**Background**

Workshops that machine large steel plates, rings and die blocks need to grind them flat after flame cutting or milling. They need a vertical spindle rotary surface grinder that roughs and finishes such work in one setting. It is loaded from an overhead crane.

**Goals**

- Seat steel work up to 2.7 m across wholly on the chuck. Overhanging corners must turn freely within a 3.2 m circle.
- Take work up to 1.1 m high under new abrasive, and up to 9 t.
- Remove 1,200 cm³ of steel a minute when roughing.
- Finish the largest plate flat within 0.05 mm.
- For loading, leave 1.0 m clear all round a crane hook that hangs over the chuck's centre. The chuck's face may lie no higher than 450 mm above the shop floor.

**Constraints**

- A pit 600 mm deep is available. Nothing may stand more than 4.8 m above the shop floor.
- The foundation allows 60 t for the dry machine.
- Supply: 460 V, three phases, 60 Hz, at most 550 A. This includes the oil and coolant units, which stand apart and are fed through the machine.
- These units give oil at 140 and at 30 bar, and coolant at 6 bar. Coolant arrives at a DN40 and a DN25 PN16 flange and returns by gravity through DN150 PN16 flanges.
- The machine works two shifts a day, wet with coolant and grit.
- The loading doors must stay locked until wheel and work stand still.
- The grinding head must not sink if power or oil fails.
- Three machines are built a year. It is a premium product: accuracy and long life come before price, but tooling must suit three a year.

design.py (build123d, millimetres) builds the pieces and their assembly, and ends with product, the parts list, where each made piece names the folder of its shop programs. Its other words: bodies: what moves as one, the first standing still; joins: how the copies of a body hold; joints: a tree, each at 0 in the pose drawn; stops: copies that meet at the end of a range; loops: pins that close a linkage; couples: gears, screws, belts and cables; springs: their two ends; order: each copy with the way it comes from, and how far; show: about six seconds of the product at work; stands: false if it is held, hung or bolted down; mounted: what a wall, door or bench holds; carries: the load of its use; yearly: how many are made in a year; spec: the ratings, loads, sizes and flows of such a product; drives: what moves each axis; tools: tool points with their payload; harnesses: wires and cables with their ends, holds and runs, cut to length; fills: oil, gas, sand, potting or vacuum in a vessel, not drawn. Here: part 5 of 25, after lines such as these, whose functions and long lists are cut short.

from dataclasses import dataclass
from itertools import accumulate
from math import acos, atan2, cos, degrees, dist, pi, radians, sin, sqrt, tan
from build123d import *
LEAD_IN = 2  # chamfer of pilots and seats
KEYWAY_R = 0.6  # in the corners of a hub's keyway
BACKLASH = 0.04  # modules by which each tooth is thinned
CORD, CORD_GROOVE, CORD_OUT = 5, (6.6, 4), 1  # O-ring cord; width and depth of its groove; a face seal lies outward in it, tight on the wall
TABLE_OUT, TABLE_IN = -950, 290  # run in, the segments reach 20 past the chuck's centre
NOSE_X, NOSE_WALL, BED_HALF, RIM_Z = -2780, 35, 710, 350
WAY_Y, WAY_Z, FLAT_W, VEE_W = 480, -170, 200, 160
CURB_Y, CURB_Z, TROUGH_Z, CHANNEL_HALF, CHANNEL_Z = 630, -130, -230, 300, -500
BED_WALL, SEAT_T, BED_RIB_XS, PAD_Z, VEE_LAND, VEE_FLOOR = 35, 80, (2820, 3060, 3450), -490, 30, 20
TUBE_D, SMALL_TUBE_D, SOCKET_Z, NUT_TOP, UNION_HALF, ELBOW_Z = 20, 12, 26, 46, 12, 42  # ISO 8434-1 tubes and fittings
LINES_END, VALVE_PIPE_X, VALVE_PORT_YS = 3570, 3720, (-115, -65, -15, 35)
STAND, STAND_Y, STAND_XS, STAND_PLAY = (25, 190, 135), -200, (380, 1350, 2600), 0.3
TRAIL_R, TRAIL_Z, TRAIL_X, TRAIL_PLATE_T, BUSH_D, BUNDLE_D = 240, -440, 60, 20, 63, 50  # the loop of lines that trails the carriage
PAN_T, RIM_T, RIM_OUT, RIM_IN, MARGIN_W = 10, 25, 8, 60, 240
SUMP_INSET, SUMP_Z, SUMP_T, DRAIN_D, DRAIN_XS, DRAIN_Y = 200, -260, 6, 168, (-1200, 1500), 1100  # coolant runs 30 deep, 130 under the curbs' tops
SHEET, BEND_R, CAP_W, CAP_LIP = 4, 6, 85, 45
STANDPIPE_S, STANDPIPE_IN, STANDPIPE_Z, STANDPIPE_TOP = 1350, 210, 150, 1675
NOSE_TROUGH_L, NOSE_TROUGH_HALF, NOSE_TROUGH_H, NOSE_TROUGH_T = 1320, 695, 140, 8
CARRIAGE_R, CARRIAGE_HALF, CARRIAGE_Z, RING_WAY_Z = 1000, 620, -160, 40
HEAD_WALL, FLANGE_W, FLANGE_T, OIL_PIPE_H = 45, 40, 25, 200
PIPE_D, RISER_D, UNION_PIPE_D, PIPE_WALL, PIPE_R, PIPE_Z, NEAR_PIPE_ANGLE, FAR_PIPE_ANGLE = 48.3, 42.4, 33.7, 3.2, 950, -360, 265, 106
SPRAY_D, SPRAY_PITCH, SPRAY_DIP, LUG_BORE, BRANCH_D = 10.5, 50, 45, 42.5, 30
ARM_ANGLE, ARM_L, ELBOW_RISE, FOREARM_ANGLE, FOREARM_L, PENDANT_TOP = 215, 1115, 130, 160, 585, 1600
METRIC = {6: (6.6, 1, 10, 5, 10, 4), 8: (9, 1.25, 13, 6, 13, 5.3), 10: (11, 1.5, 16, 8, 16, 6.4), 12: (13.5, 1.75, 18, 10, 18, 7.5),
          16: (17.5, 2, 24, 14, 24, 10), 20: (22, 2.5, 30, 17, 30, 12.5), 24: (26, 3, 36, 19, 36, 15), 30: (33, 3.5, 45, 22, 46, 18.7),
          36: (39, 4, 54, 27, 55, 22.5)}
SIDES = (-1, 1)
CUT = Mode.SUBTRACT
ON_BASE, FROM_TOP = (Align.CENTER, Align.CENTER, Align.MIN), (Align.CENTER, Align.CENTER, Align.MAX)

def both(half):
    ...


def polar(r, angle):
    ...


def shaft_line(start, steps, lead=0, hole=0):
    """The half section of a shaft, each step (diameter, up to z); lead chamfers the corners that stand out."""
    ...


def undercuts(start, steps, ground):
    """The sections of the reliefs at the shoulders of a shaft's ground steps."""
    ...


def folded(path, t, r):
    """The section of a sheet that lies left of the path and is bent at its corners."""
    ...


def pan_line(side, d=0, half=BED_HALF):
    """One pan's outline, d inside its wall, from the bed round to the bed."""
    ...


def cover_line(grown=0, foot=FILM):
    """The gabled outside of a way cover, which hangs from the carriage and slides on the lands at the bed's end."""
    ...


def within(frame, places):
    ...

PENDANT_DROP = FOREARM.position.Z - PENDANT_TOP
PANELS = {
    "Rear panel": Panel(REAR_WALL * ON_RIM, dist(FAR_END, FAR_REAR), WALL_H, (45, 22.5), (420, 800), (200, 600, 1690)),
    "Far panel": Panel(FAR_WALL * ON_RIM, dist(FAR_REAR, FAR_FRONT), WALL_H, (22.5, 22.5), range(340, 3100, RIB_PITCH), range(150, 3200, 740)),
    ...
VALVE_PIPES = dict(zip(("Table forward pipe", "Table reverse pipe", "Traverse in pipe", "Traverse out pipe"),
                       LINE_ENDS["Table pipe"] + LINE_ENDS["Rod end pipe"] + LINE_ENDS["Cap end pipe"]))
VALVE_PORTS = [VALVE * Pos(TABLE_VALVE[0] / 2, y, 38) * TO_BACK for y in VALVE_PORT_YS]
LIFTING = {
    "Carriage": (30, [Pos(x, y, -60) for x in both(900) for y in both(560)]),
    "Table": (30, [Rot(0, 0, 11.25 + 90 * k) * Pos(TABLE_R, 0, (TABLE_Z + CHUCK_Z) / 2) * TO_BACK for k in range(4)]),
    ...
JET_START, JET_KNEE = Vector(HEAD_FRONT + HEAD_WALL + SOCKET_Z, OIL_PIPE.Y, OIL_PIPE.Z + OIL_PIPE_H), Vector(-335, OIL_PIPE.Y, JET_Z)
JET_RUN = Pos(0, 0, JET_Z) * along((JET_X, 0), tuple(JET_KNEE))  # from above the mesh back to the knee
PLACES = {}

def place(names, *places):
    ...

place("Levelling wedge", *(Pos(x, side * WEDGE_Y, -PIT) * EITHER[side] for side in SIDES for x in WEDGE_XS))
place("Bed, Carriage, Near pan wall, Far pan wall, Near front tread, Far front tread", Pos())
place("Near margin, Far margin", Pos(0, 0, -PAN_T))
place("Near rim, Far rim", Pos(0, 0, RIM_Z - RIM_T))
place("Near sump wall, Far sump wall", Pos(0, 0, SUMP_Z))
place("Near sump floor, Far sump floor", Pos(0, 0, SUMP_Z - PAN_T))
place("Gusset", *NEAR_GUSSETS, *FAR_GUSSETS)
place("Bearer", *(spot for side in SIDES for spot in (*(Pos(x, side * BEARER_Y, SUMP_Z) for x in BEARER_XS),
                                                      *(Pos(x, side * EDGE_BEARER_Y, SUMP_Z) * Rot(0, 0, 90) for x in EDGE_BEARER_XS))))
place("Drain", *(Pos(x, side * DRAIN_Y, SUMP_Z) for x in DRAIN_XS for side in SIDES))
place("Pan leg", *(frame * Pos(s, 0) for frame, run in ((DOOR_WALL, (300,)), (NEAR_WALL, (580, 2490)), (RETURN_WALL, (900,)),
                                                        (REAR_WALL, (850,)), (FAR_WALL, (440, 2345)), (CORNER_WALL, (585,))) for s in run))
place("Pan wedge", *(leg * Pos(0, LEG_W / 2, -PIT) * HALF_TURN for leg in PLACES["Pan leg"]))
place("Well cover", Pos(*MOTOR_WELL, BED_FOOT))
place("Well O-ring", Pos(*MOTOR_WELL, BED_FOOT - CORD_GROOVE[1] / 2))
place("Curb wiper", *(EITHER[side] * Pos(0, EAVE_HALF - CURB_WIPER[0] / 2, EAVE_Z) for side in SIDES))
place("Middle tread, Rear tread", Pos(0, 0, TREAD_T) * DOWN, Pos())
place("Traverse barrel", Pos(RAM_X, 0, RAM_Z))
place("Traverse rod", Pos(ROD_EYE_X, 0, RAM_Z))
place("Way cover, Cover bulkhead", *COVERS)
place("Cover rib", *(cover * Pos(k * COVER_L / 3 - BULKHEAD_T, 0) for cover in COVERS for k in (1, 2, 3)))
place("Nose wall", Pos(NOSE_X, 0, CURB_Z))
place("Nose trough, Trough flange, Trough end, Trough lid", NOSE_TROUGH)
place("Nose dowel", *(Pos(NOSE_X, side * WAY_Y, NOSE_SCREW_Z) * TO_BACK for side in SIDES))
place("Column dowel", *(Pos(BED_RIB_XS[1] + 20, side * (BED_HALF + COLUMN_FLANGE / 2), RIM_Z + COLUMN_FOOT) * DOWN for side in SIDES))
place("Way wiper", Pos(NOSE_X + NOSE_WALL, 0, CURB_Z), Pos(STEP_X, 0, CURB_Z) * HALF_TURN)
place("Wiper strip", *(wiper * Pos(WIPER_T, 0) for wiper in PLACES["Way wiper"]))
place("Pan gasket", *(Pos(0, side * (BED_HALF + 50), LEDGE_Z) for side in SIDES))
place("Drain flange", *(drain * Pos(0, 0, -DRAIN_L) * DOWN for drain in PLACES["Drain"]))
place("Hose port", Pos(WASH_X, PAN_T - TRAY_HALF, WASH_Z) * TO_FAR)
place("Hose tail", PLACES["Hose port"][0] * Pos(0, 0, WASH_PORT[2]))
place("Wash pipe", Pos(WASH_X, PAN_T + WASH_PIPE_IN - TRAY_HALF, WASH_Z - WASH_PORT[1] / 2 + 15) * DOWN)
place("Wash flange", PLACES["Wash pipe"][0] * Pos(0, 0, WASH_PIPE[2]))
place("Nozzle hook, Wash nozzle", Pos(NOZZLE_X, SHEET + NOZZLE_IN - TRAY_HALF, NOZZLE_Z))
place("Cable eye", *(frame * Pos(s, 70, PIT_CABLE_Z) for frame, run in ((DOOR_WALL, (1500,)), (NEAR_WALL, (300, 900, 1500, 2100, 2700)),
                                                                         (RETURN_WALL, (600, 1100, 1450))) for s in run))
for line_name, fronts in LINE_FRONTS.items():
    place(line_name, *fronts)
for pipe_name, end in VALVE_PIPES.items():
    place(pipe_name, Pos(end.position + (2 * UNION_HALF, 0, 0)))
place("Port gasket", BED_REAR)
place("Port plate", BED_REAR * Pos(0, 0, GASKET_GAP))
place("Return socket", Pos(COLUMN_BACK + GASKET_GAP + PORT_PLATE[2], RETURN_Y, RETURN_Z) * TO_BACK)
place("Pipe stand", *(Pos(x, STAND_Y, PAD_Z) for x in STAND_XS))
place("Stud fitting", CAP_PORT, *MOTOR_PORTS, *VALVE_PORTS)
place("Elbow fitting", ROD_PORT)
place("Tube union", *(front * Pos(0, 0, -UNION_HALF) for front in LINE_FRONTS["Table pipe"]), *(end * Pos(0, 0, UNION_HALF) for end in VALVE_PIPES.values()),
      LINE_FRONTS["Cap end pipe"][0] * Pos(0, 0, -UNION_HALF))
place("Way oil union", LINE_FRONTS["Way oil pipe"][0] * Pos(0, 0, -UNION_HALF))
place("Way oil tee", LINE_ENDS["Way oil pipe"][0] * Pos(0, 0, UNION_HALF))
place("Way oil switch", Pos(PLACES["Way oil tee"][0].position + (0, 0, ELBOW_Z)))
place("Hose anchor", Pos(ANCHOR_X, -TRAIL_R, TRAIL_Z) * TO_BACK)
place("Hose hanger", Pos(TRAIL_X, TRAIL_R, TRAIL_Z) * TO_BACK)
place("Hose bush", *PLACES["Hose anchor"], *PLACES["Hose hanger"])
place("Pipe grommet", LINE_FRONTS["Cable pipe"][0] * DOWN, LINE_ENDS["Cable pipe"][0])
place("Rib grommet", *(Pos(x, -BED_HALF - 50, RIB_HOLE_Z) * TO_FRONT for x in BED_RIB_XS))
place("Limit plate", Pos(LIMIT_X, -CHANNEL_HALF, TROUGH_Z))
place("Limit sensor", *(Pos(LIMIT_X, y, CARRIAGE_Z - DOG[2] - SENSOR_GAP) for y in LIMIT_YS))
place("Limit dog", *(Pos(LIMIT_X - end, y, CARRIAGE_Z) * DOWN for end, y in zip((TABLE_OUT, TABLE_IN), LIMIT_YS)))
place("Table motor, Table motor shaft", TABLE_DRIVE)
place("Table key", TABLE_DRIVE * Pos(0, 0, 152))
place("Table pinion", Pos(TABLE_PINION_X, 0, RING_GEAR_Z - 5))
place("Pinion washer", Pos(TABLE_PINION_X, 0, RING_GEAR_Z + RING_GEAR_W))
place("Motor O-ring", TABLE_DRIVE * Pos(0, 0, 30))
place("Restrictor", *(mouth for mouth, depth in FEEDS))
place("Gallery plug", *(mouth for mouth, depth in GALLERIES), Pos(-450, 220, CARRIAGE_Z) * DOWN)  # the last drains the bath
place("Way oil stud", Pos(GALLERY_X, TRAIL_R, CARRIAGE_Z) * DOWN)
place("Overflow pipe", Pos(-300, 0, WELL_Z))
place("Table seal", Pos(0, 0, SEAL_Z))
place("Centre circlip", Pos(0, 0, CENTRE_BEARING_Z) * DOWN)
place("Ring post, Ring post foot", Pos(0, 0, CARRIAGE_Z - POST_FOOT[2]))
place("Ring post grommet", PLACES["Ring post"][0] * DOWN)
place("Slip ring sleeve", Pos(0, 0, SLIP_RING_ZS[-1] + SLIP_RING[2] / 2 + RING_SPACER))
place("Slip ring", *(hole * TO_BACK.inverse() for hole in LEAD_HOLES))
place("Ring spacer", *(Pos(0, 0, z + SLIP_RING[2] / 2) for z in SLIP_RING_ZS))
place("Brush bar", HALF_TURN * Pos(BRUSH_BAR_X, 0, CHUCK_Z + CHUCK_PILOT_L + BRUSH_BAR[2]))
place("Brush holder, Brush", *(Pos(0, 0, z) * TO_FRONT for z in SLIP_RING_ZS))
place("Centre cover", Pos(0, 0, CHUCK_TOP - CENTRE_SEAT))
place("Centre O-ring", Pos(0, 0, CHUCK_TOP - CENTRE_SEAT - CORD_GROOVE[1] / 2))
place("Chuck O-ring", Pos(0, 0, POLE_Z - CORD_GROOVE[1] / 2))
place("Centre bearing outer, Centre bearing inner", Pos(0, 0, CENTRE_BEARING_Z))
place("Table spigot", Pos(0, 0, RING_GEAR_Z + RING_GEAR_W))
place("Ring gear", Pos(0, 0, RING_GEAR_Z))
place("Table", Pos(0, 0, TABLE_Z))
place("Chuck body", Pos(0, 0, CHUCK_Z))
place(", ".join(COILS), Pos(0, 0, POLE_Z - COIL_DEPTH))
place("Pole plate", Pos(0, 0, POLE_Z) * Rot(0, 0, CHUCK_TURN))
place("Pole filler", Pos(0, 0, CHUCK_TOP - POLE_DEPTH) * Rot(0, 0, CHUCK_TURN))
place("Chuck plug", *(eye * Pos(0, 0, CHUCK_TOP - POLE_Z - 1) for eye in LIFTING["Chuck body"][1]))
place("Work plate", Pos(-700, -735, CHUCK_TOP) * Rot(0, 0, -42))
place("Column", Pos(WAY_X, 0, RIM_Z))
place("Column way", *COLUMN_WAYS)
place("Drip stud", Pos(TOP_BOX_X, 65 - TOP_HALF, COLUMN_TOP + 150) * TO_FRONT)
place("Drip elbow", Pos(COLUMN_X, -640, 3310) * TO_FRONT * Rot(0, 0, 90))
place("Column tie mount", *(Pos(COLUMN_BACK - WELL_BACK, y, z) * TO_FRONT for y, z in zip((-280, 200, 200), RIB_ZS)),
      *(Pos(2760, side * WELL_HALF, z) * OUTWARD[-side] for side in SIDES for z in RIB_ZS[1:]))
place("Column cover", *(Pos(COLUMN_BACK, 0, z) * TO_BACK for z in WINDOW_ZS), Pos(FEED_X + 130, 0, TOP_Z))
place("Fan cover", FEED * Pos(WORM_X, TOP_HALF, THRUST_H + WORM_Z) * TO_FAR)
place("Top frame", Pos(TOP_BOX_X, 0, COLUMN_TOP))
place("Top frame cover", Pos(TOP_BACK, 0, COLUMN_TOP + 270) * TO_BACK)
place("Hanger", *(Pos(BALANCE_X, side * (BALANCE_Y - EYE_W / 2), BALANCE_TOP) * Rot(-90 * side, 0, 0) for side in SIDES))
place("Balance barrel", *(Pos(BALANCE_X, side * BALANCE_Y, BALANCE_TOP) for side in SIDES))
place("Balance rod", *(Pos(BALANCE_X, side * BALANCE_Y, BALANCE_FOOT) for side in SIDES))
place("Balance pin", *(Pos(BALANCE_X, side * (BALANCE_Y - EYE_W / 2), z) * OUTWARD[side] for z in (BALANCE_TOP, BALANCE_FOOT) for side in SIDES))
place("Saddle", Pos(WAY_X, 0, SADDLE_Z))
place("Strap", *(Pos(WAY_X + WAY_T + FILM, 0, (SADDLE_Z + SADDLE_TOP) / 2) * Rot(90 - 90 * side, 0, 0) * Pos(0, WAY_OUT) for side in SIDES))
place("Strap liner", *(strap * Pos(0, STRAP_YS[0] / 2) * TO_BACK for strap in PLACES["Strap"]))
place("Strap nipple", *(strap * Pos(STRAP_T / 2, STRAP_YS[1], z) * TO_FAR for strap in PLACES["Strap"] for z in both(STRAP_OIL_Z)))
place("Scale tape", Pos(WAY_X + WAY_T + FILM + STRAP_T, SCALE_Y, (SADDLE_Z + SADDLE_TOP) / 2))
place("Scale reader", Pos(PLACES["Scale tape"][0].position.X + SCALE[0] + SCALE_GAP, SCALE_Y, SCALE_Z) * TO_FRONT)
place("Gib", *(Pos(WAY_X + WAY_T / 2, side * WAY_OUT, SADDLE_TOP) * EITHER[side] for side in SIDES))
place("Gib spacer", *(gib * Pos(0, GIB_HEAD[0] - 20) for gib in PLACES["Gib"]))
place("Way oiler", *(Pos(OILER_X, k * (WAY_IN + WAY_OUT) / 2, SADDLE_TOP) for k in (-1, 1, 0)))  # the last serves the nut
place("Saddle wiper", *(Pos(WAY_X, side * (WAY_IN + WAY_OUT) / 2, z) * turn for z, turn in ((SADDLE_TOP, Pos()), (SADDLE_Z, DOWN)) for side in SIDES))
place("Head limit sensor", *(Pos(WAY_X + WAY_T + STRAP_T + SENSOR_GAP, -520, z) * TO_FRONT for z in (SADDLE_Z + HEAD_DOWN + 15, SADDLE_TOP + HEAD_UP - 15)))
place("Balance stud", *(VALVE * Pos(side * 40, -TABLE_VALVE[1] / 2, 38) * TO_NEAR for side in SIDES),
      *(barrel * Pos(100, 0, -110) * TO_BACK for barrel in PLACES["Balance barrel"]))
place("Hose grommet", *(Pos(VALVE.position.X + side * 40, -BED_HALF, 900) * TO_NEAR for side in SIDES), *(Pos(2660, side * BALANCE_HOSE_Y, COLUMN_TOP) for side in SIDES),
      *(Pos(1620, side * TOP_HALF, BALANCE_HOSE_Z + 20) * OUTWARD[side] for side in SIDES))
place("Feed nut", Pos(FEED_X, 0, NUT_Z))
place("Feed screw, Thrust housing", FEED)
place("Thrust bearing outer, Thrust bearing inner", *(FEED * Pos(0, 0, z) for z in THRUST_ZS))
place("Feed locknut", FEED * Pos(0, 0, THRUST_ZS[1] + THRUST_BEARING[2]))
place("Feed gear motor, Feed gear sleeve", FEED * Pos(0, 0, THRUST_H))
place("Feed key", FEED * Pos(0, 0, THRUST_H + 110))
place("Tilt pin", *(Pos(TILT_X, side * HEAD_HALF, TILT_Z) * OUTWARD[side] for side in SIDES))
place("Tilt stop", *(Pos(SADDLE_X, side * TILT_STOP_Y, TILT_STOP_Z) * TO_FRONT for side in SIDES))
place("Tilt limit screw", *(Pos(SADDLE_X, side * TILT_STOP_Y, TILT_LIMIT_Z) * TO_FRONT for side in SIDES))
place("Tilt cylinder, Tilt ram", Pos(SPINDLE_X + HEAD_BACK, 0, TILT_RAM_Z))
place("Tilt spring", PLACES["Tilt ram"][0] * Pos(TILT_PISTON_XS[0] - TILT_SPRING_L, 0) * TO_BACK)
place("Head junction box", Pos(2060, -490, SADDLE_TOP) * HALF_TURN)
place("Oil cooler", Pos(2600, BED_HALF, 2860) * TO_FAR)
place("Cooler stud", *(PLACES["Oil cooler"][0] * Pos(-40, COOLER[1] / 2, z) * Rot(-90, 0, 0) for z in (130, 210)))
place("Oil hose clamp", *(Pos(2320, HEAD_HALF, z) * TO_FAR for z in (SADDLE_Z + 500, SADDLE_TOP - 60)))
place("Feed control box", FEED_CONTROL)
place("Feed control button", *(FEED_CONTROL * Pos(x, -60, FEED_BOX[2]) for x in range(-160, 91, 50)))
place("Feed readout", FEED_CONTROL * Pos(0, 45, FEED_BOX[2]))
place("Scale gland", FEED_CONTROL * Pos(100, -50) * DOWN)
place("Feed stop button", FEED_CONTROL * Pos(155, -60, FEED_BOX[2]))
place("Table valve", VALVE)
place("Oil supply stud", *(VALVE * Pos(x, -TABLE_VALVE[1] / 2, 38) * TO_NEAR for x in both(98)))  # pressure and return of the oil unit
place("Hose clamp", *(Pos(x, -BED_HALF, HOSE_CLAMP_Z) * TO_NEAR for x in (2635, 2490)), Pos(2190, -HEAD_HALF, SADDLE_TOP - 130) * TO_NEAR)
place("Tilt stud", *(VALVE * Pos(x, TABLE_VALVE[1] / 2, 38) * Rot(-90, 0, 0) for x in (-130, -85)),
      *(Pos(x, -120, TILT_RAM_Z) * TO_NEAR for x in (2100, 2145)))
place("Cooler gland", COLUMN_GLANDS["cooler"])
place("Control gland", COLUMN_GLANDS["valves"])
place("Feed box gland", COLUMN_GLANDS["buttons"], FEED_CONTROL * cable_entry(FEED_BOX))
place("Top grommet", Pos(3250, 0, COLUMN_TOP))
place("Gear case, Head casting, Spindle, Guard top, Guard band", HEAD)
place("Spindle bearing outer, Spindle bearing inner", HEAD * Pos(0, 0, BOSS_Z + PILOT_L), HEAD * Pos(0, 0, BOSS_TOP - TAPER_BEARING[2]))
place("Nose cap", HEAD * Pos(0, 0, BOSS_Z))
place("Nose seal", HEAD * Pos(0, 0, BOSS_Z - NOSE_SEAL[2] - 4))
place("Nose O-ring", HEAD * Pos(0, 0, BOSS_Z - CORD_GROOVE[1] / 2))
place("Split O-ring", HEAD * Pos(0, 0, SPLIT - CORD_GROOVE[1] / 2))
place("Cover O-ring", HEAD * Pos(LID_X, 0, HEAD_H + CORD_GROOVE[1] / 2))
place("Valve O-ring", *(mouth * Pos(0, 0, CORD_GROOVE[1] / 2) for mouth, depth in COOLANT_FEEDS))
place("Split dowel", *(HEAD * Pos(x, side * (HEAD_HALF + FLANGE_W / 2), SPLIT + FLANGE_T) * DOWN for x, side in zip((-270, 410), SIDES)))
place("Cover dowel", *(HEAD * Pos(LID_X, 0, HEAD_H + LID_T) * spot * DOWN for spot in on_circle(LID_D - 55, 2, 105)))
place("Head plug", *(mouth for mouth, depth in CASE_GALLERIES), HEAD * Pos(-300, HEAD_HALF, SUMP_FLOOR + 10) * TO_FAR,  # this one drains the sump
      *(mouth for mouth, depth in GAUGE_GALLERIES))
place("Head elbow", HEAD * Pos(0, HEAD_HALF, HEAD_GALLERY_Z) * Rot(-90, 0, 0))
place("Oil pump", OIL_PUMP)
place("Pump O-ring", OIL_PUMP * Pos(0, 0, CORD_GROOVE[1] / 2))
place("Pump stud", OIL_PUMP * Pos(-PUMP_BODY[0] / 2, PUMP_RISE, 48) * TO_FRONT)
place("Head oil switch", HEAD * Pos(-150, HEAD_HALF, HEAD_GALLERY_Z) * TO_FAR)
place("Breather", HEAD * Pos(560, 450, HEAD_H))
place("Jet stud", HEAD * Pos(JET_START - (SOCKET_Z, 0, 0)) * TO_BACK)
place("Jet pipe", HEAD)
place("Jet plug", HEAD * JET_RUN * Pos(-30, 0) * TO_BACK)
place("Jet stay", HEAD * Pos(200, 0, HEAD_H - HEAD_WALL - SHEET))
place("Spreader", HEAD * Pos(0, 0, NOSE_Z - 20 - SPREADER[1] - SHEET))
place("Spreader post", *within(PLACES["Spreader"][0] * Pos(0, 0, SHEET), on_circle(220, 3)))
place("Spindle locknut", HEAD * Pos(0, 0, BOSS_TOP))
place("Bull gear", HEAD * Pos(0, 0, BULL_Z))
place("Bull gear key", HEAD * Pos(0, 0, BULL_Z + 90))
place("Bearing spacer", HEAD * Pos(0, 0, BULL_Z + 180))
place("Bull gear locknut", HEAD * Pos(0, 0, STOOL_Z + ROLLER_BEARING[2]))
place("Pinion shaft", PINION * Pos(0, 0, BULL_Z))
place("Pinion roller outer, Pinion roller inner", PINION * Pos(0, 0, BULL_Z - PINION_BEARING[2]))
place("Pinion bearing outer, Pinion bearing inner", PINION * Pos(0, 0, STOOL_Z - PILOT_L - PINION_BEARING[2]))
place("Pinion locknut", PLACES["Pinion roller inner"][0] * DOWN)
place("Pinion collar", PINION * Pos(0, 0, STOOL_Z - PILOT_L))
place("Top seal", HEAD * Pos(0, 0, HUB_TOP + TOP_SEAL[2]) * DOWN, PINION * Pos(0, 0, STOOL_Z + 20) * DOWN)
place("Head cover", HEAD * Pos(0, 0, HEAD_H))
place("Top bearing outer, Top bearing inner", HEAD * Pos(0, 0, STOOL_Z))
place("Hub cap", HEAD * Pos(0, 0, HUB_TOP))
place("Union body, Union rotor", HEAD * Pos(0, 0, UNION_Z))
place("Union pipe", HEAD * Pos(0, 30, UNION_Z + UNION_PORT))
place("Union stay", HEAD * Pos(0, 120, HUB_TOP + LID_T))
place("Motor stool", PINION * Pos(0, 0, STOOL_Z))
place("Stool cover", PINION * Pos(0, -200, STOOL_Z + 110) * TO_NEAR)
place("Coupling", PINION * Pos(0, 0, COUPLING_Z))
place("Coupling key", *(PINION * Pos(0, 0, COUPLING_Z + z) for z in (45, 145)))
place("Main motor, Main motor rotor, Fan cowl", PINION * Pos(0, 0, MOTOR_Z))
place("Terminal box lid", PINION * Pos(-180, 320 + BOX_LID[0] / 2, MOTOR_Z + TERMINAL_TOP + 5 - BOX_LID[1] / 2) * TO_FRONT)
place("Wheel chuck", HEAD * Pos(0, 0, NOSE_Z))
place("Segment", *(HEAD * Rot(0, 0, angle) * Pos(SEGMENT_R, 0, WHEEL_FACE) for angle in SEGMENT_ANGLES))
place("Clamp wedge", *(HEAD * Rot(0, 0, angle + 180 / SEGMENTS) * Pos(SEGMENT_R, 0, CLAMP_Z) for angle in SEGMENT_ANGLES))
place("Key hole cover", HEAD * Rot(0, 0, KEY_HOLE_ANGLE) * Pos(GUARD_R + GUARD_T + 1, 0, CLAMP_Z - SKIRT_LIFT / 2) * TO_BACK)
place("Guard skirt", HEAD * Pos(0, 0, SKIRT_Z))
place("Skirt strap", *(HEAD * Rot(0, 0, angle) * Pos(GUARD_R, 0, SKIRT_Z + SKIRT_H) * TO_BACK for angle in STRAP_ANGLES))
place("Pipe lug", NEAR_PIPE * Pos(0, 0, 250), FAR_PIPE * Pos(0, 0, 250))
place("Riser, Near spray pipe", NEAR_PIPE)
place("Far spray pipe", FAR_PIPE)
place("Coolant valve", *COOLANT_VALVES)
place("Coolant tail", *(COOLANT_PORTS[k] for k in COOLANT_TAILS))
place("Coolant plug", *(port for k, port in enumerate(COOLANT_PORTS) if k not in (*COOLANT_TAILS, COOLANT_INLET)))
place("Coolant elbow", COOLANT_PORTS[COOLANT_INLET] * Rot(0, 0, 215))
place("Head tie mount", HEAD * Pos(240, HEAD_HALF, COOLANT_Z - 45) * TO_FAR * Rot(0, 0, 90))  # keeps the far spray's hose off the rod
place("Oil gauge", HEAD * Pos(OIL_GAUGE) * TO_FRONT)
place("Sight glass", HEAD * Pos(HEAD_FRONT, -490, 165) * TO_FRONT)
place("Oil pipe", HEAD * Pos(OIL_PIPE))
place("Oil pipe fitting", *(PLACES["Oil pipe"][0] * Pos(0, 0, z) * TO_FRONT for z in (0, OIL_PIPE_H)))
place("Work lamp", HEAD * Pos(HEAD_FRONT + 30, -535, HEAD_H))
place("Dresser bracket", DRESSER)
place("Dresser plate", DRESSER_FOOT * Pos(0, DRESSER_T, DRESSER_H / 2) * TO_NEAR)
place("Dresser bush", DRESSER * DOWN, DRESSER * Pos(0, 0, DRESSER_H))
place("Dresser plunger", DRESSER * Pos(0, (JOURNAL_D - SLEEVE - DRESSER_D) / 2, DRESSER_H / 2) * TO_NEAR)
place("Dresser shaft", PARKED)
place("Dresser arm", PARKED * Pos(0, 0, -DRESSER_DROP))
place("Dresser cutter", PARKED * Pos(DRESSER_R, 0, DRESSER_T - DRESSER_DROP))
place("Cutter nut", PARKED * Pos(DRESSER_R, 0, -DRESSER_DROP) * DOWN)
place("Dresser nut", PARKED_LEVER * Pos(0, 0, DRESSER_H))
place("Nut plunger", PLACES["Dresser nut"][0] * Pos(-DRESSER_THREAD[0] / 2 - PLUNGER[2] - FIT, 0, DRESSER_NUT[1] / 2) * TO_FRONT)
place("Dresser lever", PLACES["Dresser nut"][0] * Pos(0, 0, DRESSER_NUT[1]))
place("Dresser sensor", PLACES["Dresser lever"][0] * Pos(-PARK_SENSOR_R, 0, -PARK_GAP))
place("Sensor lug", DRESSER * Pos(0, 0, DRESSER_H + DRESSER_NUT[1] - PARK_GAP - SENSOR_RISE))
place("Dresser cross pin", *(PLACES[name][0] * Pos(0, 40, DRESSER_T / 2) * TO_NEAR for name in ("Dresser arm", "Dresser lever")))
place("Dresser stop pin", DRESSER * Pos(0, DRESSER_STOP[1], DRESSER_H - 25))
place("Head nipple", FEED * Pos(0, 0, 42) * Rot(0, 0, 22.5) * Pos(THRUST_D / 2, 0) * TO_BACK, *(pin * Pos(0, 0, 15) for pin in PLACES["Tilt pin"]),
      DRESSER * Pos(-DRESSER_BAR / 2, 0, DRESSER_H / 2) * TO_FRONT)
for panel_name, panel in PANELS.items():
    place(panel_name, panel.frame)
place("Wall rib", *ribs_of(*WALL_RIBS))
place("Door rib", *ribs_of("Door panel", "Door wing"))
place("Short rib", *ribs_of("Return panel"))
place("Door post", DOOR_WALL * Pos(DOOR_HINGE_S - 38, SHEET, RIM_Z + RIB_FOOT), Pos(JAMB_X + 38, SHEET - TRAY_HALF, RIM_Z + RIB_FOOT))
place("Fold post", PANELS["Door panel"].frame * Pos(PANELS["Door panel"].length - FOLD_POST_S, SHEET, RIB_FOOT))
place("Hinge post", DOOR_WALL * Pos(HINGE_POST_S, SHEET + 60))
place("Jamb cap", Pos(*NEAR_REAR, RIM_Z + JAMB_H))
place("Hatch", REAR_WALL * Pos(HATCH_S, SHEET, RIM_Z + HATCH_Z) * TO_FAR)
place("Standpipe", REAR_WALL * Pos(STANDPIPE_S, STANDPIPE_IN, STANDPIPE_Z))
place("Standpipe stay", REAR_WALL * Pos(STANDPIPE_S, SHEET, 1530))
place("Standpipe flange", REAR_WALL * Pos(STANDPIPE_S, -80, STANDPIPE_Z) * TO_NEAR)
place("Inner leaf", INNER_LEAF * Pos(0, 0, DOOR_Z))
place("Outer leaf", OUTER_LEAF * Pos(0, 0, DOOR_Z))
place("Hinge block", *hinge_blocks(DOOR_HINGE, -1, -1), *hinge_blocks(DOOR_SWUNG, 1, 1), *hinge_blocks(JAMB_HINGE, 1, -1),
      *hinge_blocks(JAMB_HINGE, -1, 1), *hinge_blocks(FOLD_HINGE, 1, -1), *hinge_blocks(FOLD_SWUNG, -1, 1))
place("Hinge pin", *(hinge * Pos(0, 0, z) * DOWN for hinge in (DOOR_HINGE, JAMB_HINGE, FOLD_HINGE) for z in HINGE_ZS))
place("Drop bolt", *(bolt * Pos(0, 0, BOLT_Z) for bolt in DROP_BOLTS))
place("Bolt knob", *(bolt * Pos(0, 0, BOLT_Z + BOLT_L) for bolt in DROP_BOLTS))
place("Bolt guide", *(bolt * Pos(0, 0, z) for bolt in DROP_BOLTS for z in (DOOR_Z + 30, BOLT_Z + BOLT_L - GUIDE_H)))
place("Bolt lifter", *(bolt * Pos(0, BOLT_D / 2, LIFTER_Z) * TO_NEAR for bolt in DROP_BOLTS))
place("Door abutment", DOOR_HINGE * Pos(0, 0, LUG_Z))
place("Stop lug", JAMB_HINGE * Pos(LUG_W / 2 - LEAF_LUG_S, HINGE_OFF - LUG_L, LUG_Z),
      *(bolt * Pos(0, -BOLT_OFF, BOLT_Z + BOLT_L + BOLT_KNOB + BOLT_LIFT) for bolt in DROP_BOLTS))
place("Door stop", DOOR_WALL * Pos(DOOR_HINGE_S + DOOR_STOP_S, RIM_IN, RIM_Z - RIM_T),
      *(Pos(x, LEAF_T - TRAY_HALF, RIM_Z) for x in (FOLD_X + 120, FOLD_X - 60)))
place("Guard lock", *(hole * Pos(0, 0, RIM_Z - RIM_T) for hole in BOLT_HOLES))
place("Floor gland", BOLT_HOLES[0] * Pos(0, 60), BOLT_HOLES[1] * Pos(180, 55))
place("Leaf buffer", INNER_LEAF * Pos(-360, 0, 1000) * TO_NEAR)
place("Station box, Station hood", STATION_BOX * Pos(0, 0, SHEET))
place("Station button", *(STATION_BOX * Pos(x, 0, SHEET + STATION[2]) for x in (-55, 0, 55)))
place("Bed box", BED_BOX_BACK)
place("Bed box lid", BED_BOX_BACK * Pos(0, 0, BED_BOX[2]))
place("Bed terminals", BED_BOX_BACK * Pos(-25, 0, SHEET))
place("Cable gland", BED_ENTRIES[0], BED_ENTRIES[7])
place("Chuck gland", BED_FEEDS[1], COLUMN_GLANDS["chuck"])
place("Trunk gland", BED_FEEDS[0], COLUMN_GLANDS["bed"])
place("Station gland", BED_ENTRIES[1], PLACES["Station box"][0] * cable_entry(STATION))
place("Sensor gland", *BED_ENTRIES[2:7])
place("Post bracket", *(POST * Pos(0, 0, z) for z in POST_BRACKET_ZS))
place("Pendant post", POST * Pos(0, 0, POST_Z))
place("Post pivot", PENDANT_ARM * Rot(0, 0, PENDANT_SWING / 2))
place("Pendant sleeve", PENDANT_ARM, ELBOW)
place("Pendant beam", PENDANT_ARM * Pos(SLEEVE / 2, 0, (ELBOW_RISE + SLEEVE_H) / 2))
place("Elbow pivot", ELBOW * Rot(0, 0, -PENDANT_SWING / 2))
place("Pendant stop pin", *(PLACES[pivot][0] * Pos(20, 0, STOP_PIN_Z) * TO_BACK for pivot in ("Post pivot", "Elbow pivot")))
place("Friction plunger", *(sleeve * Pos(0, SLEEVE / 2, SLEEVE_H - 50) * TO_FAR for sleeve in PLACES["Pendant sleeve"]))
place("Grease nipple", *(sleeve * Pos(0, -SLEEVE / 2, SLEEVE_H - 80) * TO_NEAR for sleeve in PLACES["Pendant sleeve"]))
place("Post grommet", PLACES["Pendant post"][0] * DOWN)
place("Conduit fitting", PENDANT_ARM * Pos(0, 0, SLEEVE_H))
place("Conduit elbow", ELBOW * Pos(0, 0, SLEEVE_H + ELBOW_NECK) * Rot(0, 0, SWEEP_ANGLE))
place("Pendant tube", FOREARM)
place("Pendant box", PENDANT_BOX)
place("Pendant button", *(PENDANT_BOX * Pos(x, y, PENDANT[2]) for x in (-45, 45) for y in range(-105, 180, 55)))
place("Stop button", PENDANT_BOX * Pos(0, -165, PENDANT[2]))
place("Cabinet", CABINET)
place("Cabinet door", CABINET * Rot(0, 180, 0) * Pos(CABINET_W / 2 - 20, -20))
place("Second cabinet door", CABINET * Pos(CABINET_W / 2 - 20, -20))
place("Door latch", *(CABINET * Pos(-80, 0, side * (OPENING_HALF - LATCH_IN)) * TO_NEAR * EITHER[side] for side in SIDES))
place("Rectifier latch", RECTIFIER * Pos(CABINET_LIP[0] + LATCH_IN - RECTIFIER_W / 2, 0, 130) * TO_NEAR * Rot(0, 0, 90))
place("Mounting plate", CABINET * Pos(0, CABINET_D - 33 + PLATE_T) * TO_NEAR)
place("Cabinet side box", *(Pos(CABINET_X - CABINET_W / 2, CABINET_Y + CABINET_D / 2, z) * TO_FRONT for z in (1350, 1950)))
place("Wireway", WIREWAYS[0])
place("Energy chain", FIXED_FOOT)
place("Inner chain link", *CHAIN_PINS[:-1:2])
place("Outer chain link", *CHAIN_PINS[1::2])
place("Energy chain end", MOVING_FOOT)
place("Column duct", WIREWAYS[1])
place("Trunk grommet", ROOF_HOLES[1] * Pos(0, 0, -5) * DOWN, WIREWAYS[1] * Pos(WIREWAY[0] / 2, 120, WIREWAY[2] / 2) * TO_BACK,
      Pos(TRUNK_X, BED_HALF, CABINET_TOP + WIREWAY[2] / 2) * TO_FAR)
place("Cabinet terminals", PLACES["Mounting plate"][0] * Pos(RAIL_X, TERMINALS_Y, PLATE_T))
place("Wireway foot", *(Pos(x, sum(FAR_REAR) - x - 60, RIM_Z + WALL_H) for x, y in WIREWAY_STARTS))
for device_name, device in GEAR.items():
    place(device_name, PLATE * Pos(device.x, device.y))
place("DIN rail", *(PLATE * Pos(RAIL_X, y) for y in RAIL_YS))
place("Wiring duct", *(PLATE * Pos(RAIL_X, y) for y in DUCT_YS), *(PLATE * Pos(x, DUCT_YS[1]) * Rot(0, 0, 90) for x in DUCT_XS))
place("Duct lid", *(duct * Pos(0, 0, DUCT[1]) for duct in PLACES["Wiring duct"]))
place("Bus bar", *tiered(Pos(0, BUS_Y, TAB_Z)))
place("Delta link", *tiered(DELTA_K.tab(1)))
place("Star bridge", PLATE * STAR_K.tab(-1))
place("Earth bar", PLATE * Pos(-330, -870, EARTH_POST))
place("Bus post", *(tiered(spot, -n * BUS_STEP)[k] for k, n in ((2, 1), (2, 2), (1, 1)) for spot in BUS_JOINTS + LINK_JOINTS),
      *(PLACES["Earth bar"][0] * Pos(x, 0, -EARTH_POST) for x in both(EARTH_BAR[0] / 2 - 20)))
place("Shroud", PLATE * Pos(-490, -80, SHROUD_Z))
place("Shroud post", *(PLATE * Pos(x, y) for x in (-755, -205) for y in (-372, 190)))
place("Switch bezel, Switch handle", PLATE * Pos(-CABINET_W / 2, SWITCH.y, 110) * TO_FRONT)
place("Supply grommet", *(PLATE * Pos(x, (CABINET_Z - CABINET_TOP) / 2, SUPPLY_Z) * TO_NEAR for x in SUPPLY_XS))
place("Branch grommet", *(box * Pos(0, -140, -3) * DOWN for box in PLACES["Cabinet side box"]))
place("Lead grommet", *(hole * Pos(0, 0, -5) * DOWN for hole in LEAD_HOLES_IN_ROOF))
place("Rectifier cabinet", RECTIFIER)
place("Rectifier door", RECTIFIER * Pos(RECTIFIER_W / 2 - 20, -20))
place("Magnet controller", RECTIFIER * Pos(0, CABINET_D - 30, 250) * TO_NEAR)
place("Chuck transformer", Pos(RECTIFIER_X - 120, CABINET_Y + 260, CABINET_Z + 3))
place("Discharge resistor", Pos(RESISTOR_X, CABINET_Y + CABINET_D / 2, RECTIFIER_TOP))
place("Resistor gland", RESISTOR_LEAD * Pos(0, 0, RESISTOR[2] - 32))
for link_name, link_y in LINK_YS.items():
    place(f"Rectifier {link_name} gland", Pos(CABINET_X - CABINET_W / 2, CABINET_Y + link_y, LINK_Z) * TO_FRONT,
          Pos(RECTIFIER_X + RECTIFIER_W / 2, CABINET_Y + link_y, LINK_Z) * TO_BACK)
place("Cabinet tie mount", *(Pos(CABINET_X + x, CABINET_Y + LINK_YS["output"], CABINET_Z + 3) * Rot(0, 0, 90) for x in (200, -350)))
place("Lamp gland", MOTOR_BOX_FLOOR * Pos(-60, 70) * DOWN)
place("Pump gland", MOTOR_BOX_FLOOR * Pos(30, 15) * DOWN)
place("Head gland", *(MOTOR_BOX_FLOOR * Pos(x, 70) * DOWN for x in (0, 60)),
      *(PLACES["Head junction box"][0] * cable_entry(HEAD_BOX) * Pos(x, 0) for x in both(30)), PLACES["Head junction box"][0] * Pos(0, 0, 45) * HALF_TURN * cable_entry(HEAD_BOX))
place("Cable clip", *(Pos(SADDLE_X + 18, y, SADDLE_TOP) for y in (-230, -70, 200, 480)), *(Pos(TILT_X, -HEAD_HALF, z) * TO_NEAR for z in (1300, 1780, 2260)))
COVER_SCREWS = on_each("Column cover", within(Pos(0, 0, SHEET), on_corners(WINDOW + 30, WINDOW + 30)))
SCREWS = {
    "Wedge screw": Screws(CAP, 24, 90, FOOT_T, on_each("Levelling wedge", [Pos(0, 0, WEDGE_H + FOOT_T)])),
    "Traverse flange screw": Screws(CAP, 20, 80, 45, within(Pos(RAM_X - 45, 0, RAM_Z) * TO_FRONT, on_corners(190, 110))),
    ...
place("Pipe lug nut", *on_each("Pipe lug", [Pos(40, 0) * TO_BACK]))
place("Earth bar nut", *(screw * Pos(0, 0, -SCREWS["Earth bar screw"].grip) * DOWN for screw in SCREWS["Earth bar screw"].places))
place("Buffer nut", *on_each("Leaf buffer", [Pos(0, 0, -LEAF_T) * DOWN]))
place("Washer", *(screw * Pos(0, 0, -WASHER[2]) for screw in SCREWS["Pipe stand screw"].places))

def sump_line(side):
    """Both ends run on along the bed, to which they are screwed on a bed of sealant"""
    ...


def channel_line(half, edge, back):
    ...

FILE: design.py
def valve_pipe_line(name, port):
    """Back from the port plate, up behind the column, and round its corner into the valve."""
    start = PLACES[name][0].position
    x, (end_x, y, z) = VALVE_PIPE_X - start.X, (port * Pos(0, 0, SOCKET_Z)).position - start
    return (0, 0, 0), (x, 0, 0), (x, 0, z), (x, y, z), (end_x, y, z)


# The line of the outer face, thickness, inner radius, and the axis of the bends
FOLDS = {
    "Near pan wall": (pan_line(-1, half=BED_HALF + 0.5)[:-1] + pan_line(-1, half=BED_HALF + 8)[-1:], PAN_T, 16, "Z"),
    "Far pan wall": (pan_line(1, half=BED_HALF + 8)[:1] + pan_line(1, half=BED_HALF + 0.5)[1:], PAN_T, 16, "Z"),
    "Near sump wall": (sump_line(-1), SUMP_T, 10, "Z"),
    "Far sump wall": (sump_line(1), SUMP_T, 10, "Z"),
    "Way cover": (cover_line(), SHEET, BEND_R, "X"),
    "Nose trough": (channel_line(-NOSE_TROUGH_HALF, NOSE_TROUGH_H, -NOSE_TROUGH_T), NOSE_TROUGH_T, 12, "X"),
    "Trough lid": (channel_line(NOSE_TROUGH_HALF + 21, NOSE_TROUGH_H - 82, NOSE_TROUGH_H + NOSE_TROUGH_T), NOSE_TROUGH_T, 12, "X"),
    "Station hood": ([(-80, -SHEET), (92, -SHEET), (92, 85)], SHEET, BEND_R, "X"),
    **{name: ([(CAP_W, panel.height - CAP_LIP), (CAP_W, panel.height), (0, panel.height), (0, 0), (RIM_IN, 0)], SHEET, BEND_R, "X")
       for name, panel in PANELS.items()},
}

# Diameter, wall, bend radius, and the corners of the centre line
TUBES = {
    "Standpipe": (PIPE_D, PIPE_WALL, 100, (0, -STANDPIPE_IN - 80, 0), (0, 0, 0), (0, 0, STANDPIPE_TOP - STANDPIPE_Z)),
    "Pendant tube": (PIPE_D, PIPE_WALL, 100, (25, 0, 0), (FOREARM_L, 0, 0), (FOREARM_L, 0, -PENDANT_DROP + 10)),
    **{name: (TUBE_D, 2, 60, *valve_pipe_line(name, port)) for name, port in zip(VALVE_PIPES, VALVE_PORTS)},
    "Union pipe": (UNION_PIPE_D, PIPE_WALL, 70, (0, 0, 0), (0, 620, 0), (150, 620, 0)),
    "Riser": (RISER_D, PIPE_WALL, 70, (0, 0, 20), (0, 0, 740), (-200, -80, 740), (-250, 60, 760)),
    "Near spray pipe": (PIPE_D, PIPE_WALL, 150, (-190, -590, 0), (0, -170, 0), (0, 200, 0), (-100, 450, 0)),
    "Far spray pipe": (RISER_D, PIPE_WALL, 85, (0, 0, 520), (0, 0, 0), (0, 260, 0), (-70, 520, 0)),
    "Oil pipe": (16, 2, 32, (-18, 0, 0), (-75, 0, 0), (-75, 0, OIL_PIPE_H), (-18, 0, OIL_PIPE_H)),
    "Jet pipe": (SMALL_TUBE_D, 1.5, 30, JET_START, (JET_KNEE.X, JET_START.Y, JET_START.Z), JET_KNEE, (JET_RUN * Pos(-30, 0)).position),
}


def tube_mouth(name, k):
    """The first (0) or last (-1) end of a bent tube, z pointing out."""
    points = [Vector(point) for point in TUBES[name][3:]]
    return Plane(points[k], z_dir=points[k] - points[-2 if k else 1]).location


SPRAY_ENDS = {"Near spray pipe": {0: 6, -1: 3}, "Far spray pipe": {-1: 4}}  # the capped ends, and the holes behind each


def spray_holes(name):
    """They aim down and inward, at the wheel's rim."""
    holes = []
    for k, count in SPRAY_ENDS[name].items():
        mouth = Plane(tube_mouth(name, k))
        inward = Vector(0, 0, 1 if k else -1).cross(mouth.z_dir)
        aim = inward * cos(radians(SPRAY_DIP)) - Vector(0, 0, sin(radians(SPRAY_DIP)))
        holes += [Plane(mouth.origin - mouth.z_dir * SPRAY_PITCH * (n + 0.5), z_dir=aim).location for n in range(count)]
    return holes


place("Pipe cap", *(PLACES[name][0] * tube_mouth(name, k) for name, ends in SPRAY_ENDS.items() for k in ends))
HOSE_PIPES = {"Standpipe": (-1, -8), "Union pipe": (-1, 0), "Far spray pipe": (0, 0), "Riser": (-1, 0)}  # the end that takes a nipple, and how far out that sits
place("Hose nipple", *(PLACES[name][0] * tube_mouth(name, k) * Pos(0, 0, z) for name, (k, z) in HOSE_PIPES.items()))


# ---------------------------------------------------------------- Features

def outline(points):
    """A face through (u, v) or (u, v, corner radius)."""
    with BuildSketch() as sketch:
        Polygon(*(p[:2] for p in points), align=None)
        for u, v, r in (p for p in points if len(p) > 2 and p[2]):
            fillet(sketch.vertices().sort_by_distance((u, v, 0))[0], r)
    return sketch.sketch


def prism(section, axis, start, end, mode=Mode.ADD):
    """Extrudes a face, or an outline's points: (y, z) along X, (x, z) along Y, (x, y) along Z."""
    plane, way = {"X": (Plane.YZ, Vector(1, 0, 0)), "Y": (Plane.XZ, Vector(0, 1, 0)), "Z": (Plane.XY, Vector(0, 0, 1))}[axis]
    face = outline(section) if isinstance(section, list) else section
    extrude(Pos(way * min(start, end)) * (plane * face), abs(end - start), dir=way, mode=mode)


def block(xs, ys, zs, mode=Mode.ADD, r=0, axis="Z"):
    """A box between two x, two y and two z; r rounds its edges along the axis."""
    us, vs, ws = {"X": (ys, zs, xs), "Y": (xs, zs, ys), "Z": (xs, ys, zs)}[axis]
    with BuildSketch() as sketch:
        with Locations((sum(us) / 2, sum(vs) / 2)):
            if r:
                RectangleRounded(abs(us[1] - us[0]), abs(vs[1] - vs[0]), r)
            else:
                Rectangle(abs(us[1] - us[0]), abs(vs[1] - vs[0]))
    prism(sketch.sketch, axis, *ws, mode)


def boss(d, start, end, *places, mode=Mode.ADD):
    """A cylinder along the z of each place."""
    with Locations(*(place * Pos(0, 0, min(start, end)) for place in places or [Pos()])):
        Cylinder(d / 2, abs(end - start), align=ON_BASE, mode=mode)


def bore(d, start, end, *places):
    boss(d, start, end, *places, mode=CUT)


def turned(points, mode=Mode.ADD):
    """Revolves an outline of (radius, z) about Z."""
    revolve(Plane.XZ * outline(points), Axis.Z, mode=mode)


def stepped(start, *steps, hole=0, lead=0, ground=()):
    turned(shaft_line(start, steps, lead, hole))
    for relief in undercuts(start, steps, ground):
        turned(relief, CUT)

def ring(outer, inner, start, end, mode=Mode.ADD):
    turned([(inner / 2, start), (outer / 2, start), (outer / 2, end), (inner / 2, end)], mode)


def lead_in_line(d, z, way):
    return [(0, z + way), (d / 2 + LEAD_IN + 1, z + way), (d / 2, z - way * LEAD_IN), (0, z - way * LEAD_IN)]


def lead_in(d, z, way):
    """Chamfers the mouth of a bore on Z, which opens upward (1) or downward (-1)."""
    turned(lead_in_line(d, z, way), CUT)


def cord_groove(r, z, way):
    """The section of an O-ring's groove in a face that looks up (1) or down (-1)."""
    width, depth = CORD_GROOVE
    return [(r - width / 2, z), (r - width / 2, z - way * depth), (r + width / 2, z - way * depth), (r + width / 2, z)]


def hexagon(flats, start, end, mode=Mode.ADD):
    prism([polar(flats / sqrt(3), 60 * k) for k in range(6)], "Z", start, end, mode)


def tube(d, wall, radius, *points):
    """A tube through the points, bent to one radius."""
    with BuildLine() as path:
        FilletPolyline(*points, radius=radius)
    with BuildSketch(Plane(points[0], z_dir=Vector(points[1]) - Vector(points[0]))) as section:
        Circle(d / 2)
        Circle(d / 2 - wall, mode=CUT)
    sweep(section.sketch, path.wire())


def teeth(module, count, start, end, turn=0, helix=0):
    """A gear with 20 degree involutes, and the root fillets that the hob's rounded tips leave; turn is a tooth's angle at mid-face."""
    slant = cos(radians(helix))
    pressure, pitch, nose = atan2(tan(radians(20)), slant), module * count / 2 / slant, 0.2 * module
    twist = degrees((end - start) * tan(radians(helix)) / pitch)
    base, tip, sunk = pitch * cos(pressure), pitch + module, 1.25 * module - nose
    land = module / slant * (pi / 4 + BACKLASH / 2) - sunk * tan(pressure) - nose / cos(pressure)

    def involute(r):
        roll = acos(base / r)
        return r, degrees((pi / 2 - BACKLASH) / count + tan(pressure) - pressure - tan(roll) + roll)

    def trochoid(angle):
        out, across = pitch - sunk - nose * cos(angle), sunk * tan(angle) + nose * sin(angle)
        return dist((0, 0), (out, across)), 180 / count - degrees(atan2(across, out) - (sunk * tan(angle) - land) / pitch)

    root = [trochoid((pi / 2 - pressure) * k / 4) for k in range(5)]
    flank = [root[-1], *(involute(root[-1][0] + (tip - root[-1][0]) * (k / 5) ** 1.5) for k in range(1, 6))]
    edges = []
    for middle in (turn - twist / 2 + 360 * k / count for k in range(count)):
        edges += [Edge.make_spline([Vector(polar(r, middle + side * half)) for r, half in curve]) for side in SIDES for curve in (root, flank)]
        edges.append(Edge.make_three_point_arc(*(polar(tip, middle + k * flank[-1][1]) for k in (-1, 0, 1))))
        edges.append(Edge.make_three_point_arc(*(polar(root[0][0], middle + a) for a in (root[0][1], 180 / count, 360 / count - root[0][1]))))
    section = Face(Wire(edges))
    if helix:
        add(Solid.extrude_linear_with_rotation(Pos(0, 0, start) * section, (0, 0, start), (0, 0, end - start), twist))
    else:
        prism(section, "Z", start, end)


def seen_from(piece, places):
    """Places of the machine in a piece's own coordinates."""
    return within(PLACES[piece][0].inverse(), places)


def sink(d):
    """The counterbore for a cap screw."""
    return METRIC[d][2] + (2 if d < 20 else 4)


def clearance_holes(piece, *sets):
    """The holes that sets of screws pass through, with their counterbores."""
    for screws in (SCREWS[name] for name in sets):
        places = seen_from(piece, screws.places)
        bore(METRIC[screws.d][0], -screws.grip, 0, *places)
        if screws.sunk:
            bore(sink(screws.d), 0, screws.sunk, *places)


def tapped_holes(piece, *sets, deeper=0):
    """The threads that sets of screws go into, three pitches deeper than their tips."""
    for screws in (SCREWS[name] for name in sets):
        bore(screws.d, -screws.length - 3 * METRIC[screws.d][1] - deeper, -screws.grip, *seen_from(piece, screws.places))


def port_depth(thread):
    return thread[2] + round(3 * thread[1])


def ports(piece, thread, *places, d=0, depth=0):
    """Tapped ports, each with a passage of d that goes on to the depth."""
    places = seen_from(piece, places)
    bore(thread[0], -port_depth(thread), 0, *places)
    if d:
        bore(d, -depth, 0, *places)


def lifting_threads(piece):
    d, places = LIFTING[piece]
    bore(d, -2 * d, 0, *seen_from(piece, places))


def dowel_holes(piece, name, dowel, tight=0):
    bore(dowel[0] - tight, 0, dowel[1] + 5, *seen_from(piece, PLACES[name]))


def sheet_section(name):
    return folded(*FOLDS[name][:3])


def key_shape(key, place=Pos(), mode=Mode.ADD):
    """A DIN 6885 key, or its seat, on the +x side of a shaft along Z."""
    shaft, width, height, depth, length = key
    with BuildSketch(Plane.YZ.offset(shaft / 2 - depth)) as sketch:
        SlotOverall(length, width, rotation=90)
    extrude(place * sketch.sketch, height, mode=mode)


def keyway_top(key):
    shaft, width, height, depth, length = key
    return shaft / 2 - depth + height + 0.4


def keyed_bore(key, start, end):
    bore(key[0], start, end)
    block((0, keyway_top(key)), both(key[1] / 2), (start, end), CUT, r=KEYWAY_R)


# ---------------------------------------------------------------- Bed and tray

WAY_XS = (TABLE_OUT - CARRIAGE_R - 50, TABLE_IN + CARRIAGE_R + 50)
VEE = [(-WAY_Y + y, WAY_Z - VEE_W / 2 + abs(y)) for y in (-VEE_W / 2, -VEE_FLOOR / 2, VEE_FLOOR / 2, VEE_W / 2)]
FLOOR_PADS = [((TRAIL_X + TABLE_OUT - TRAIL_R - 150, STAND_XS[0] + 40), both(CHANNEL_HALF)),
              *(((x - 40, x + 40), (-CHANNEL_HALF, STAND_Y + STAND[1] / 2 + 10)) for x in STAND_XS[1:])]
BED_SCREWS = ("Traverse flange screw", "Pan screw", "Nose wall screw", "Column screw", "Wiper screw", "Port plate screw", "Pipe stand screw",
              "Hose anchor screw", "Limit plate screw", "Bed box screw", "Sump wall screw", "Well cover screw")
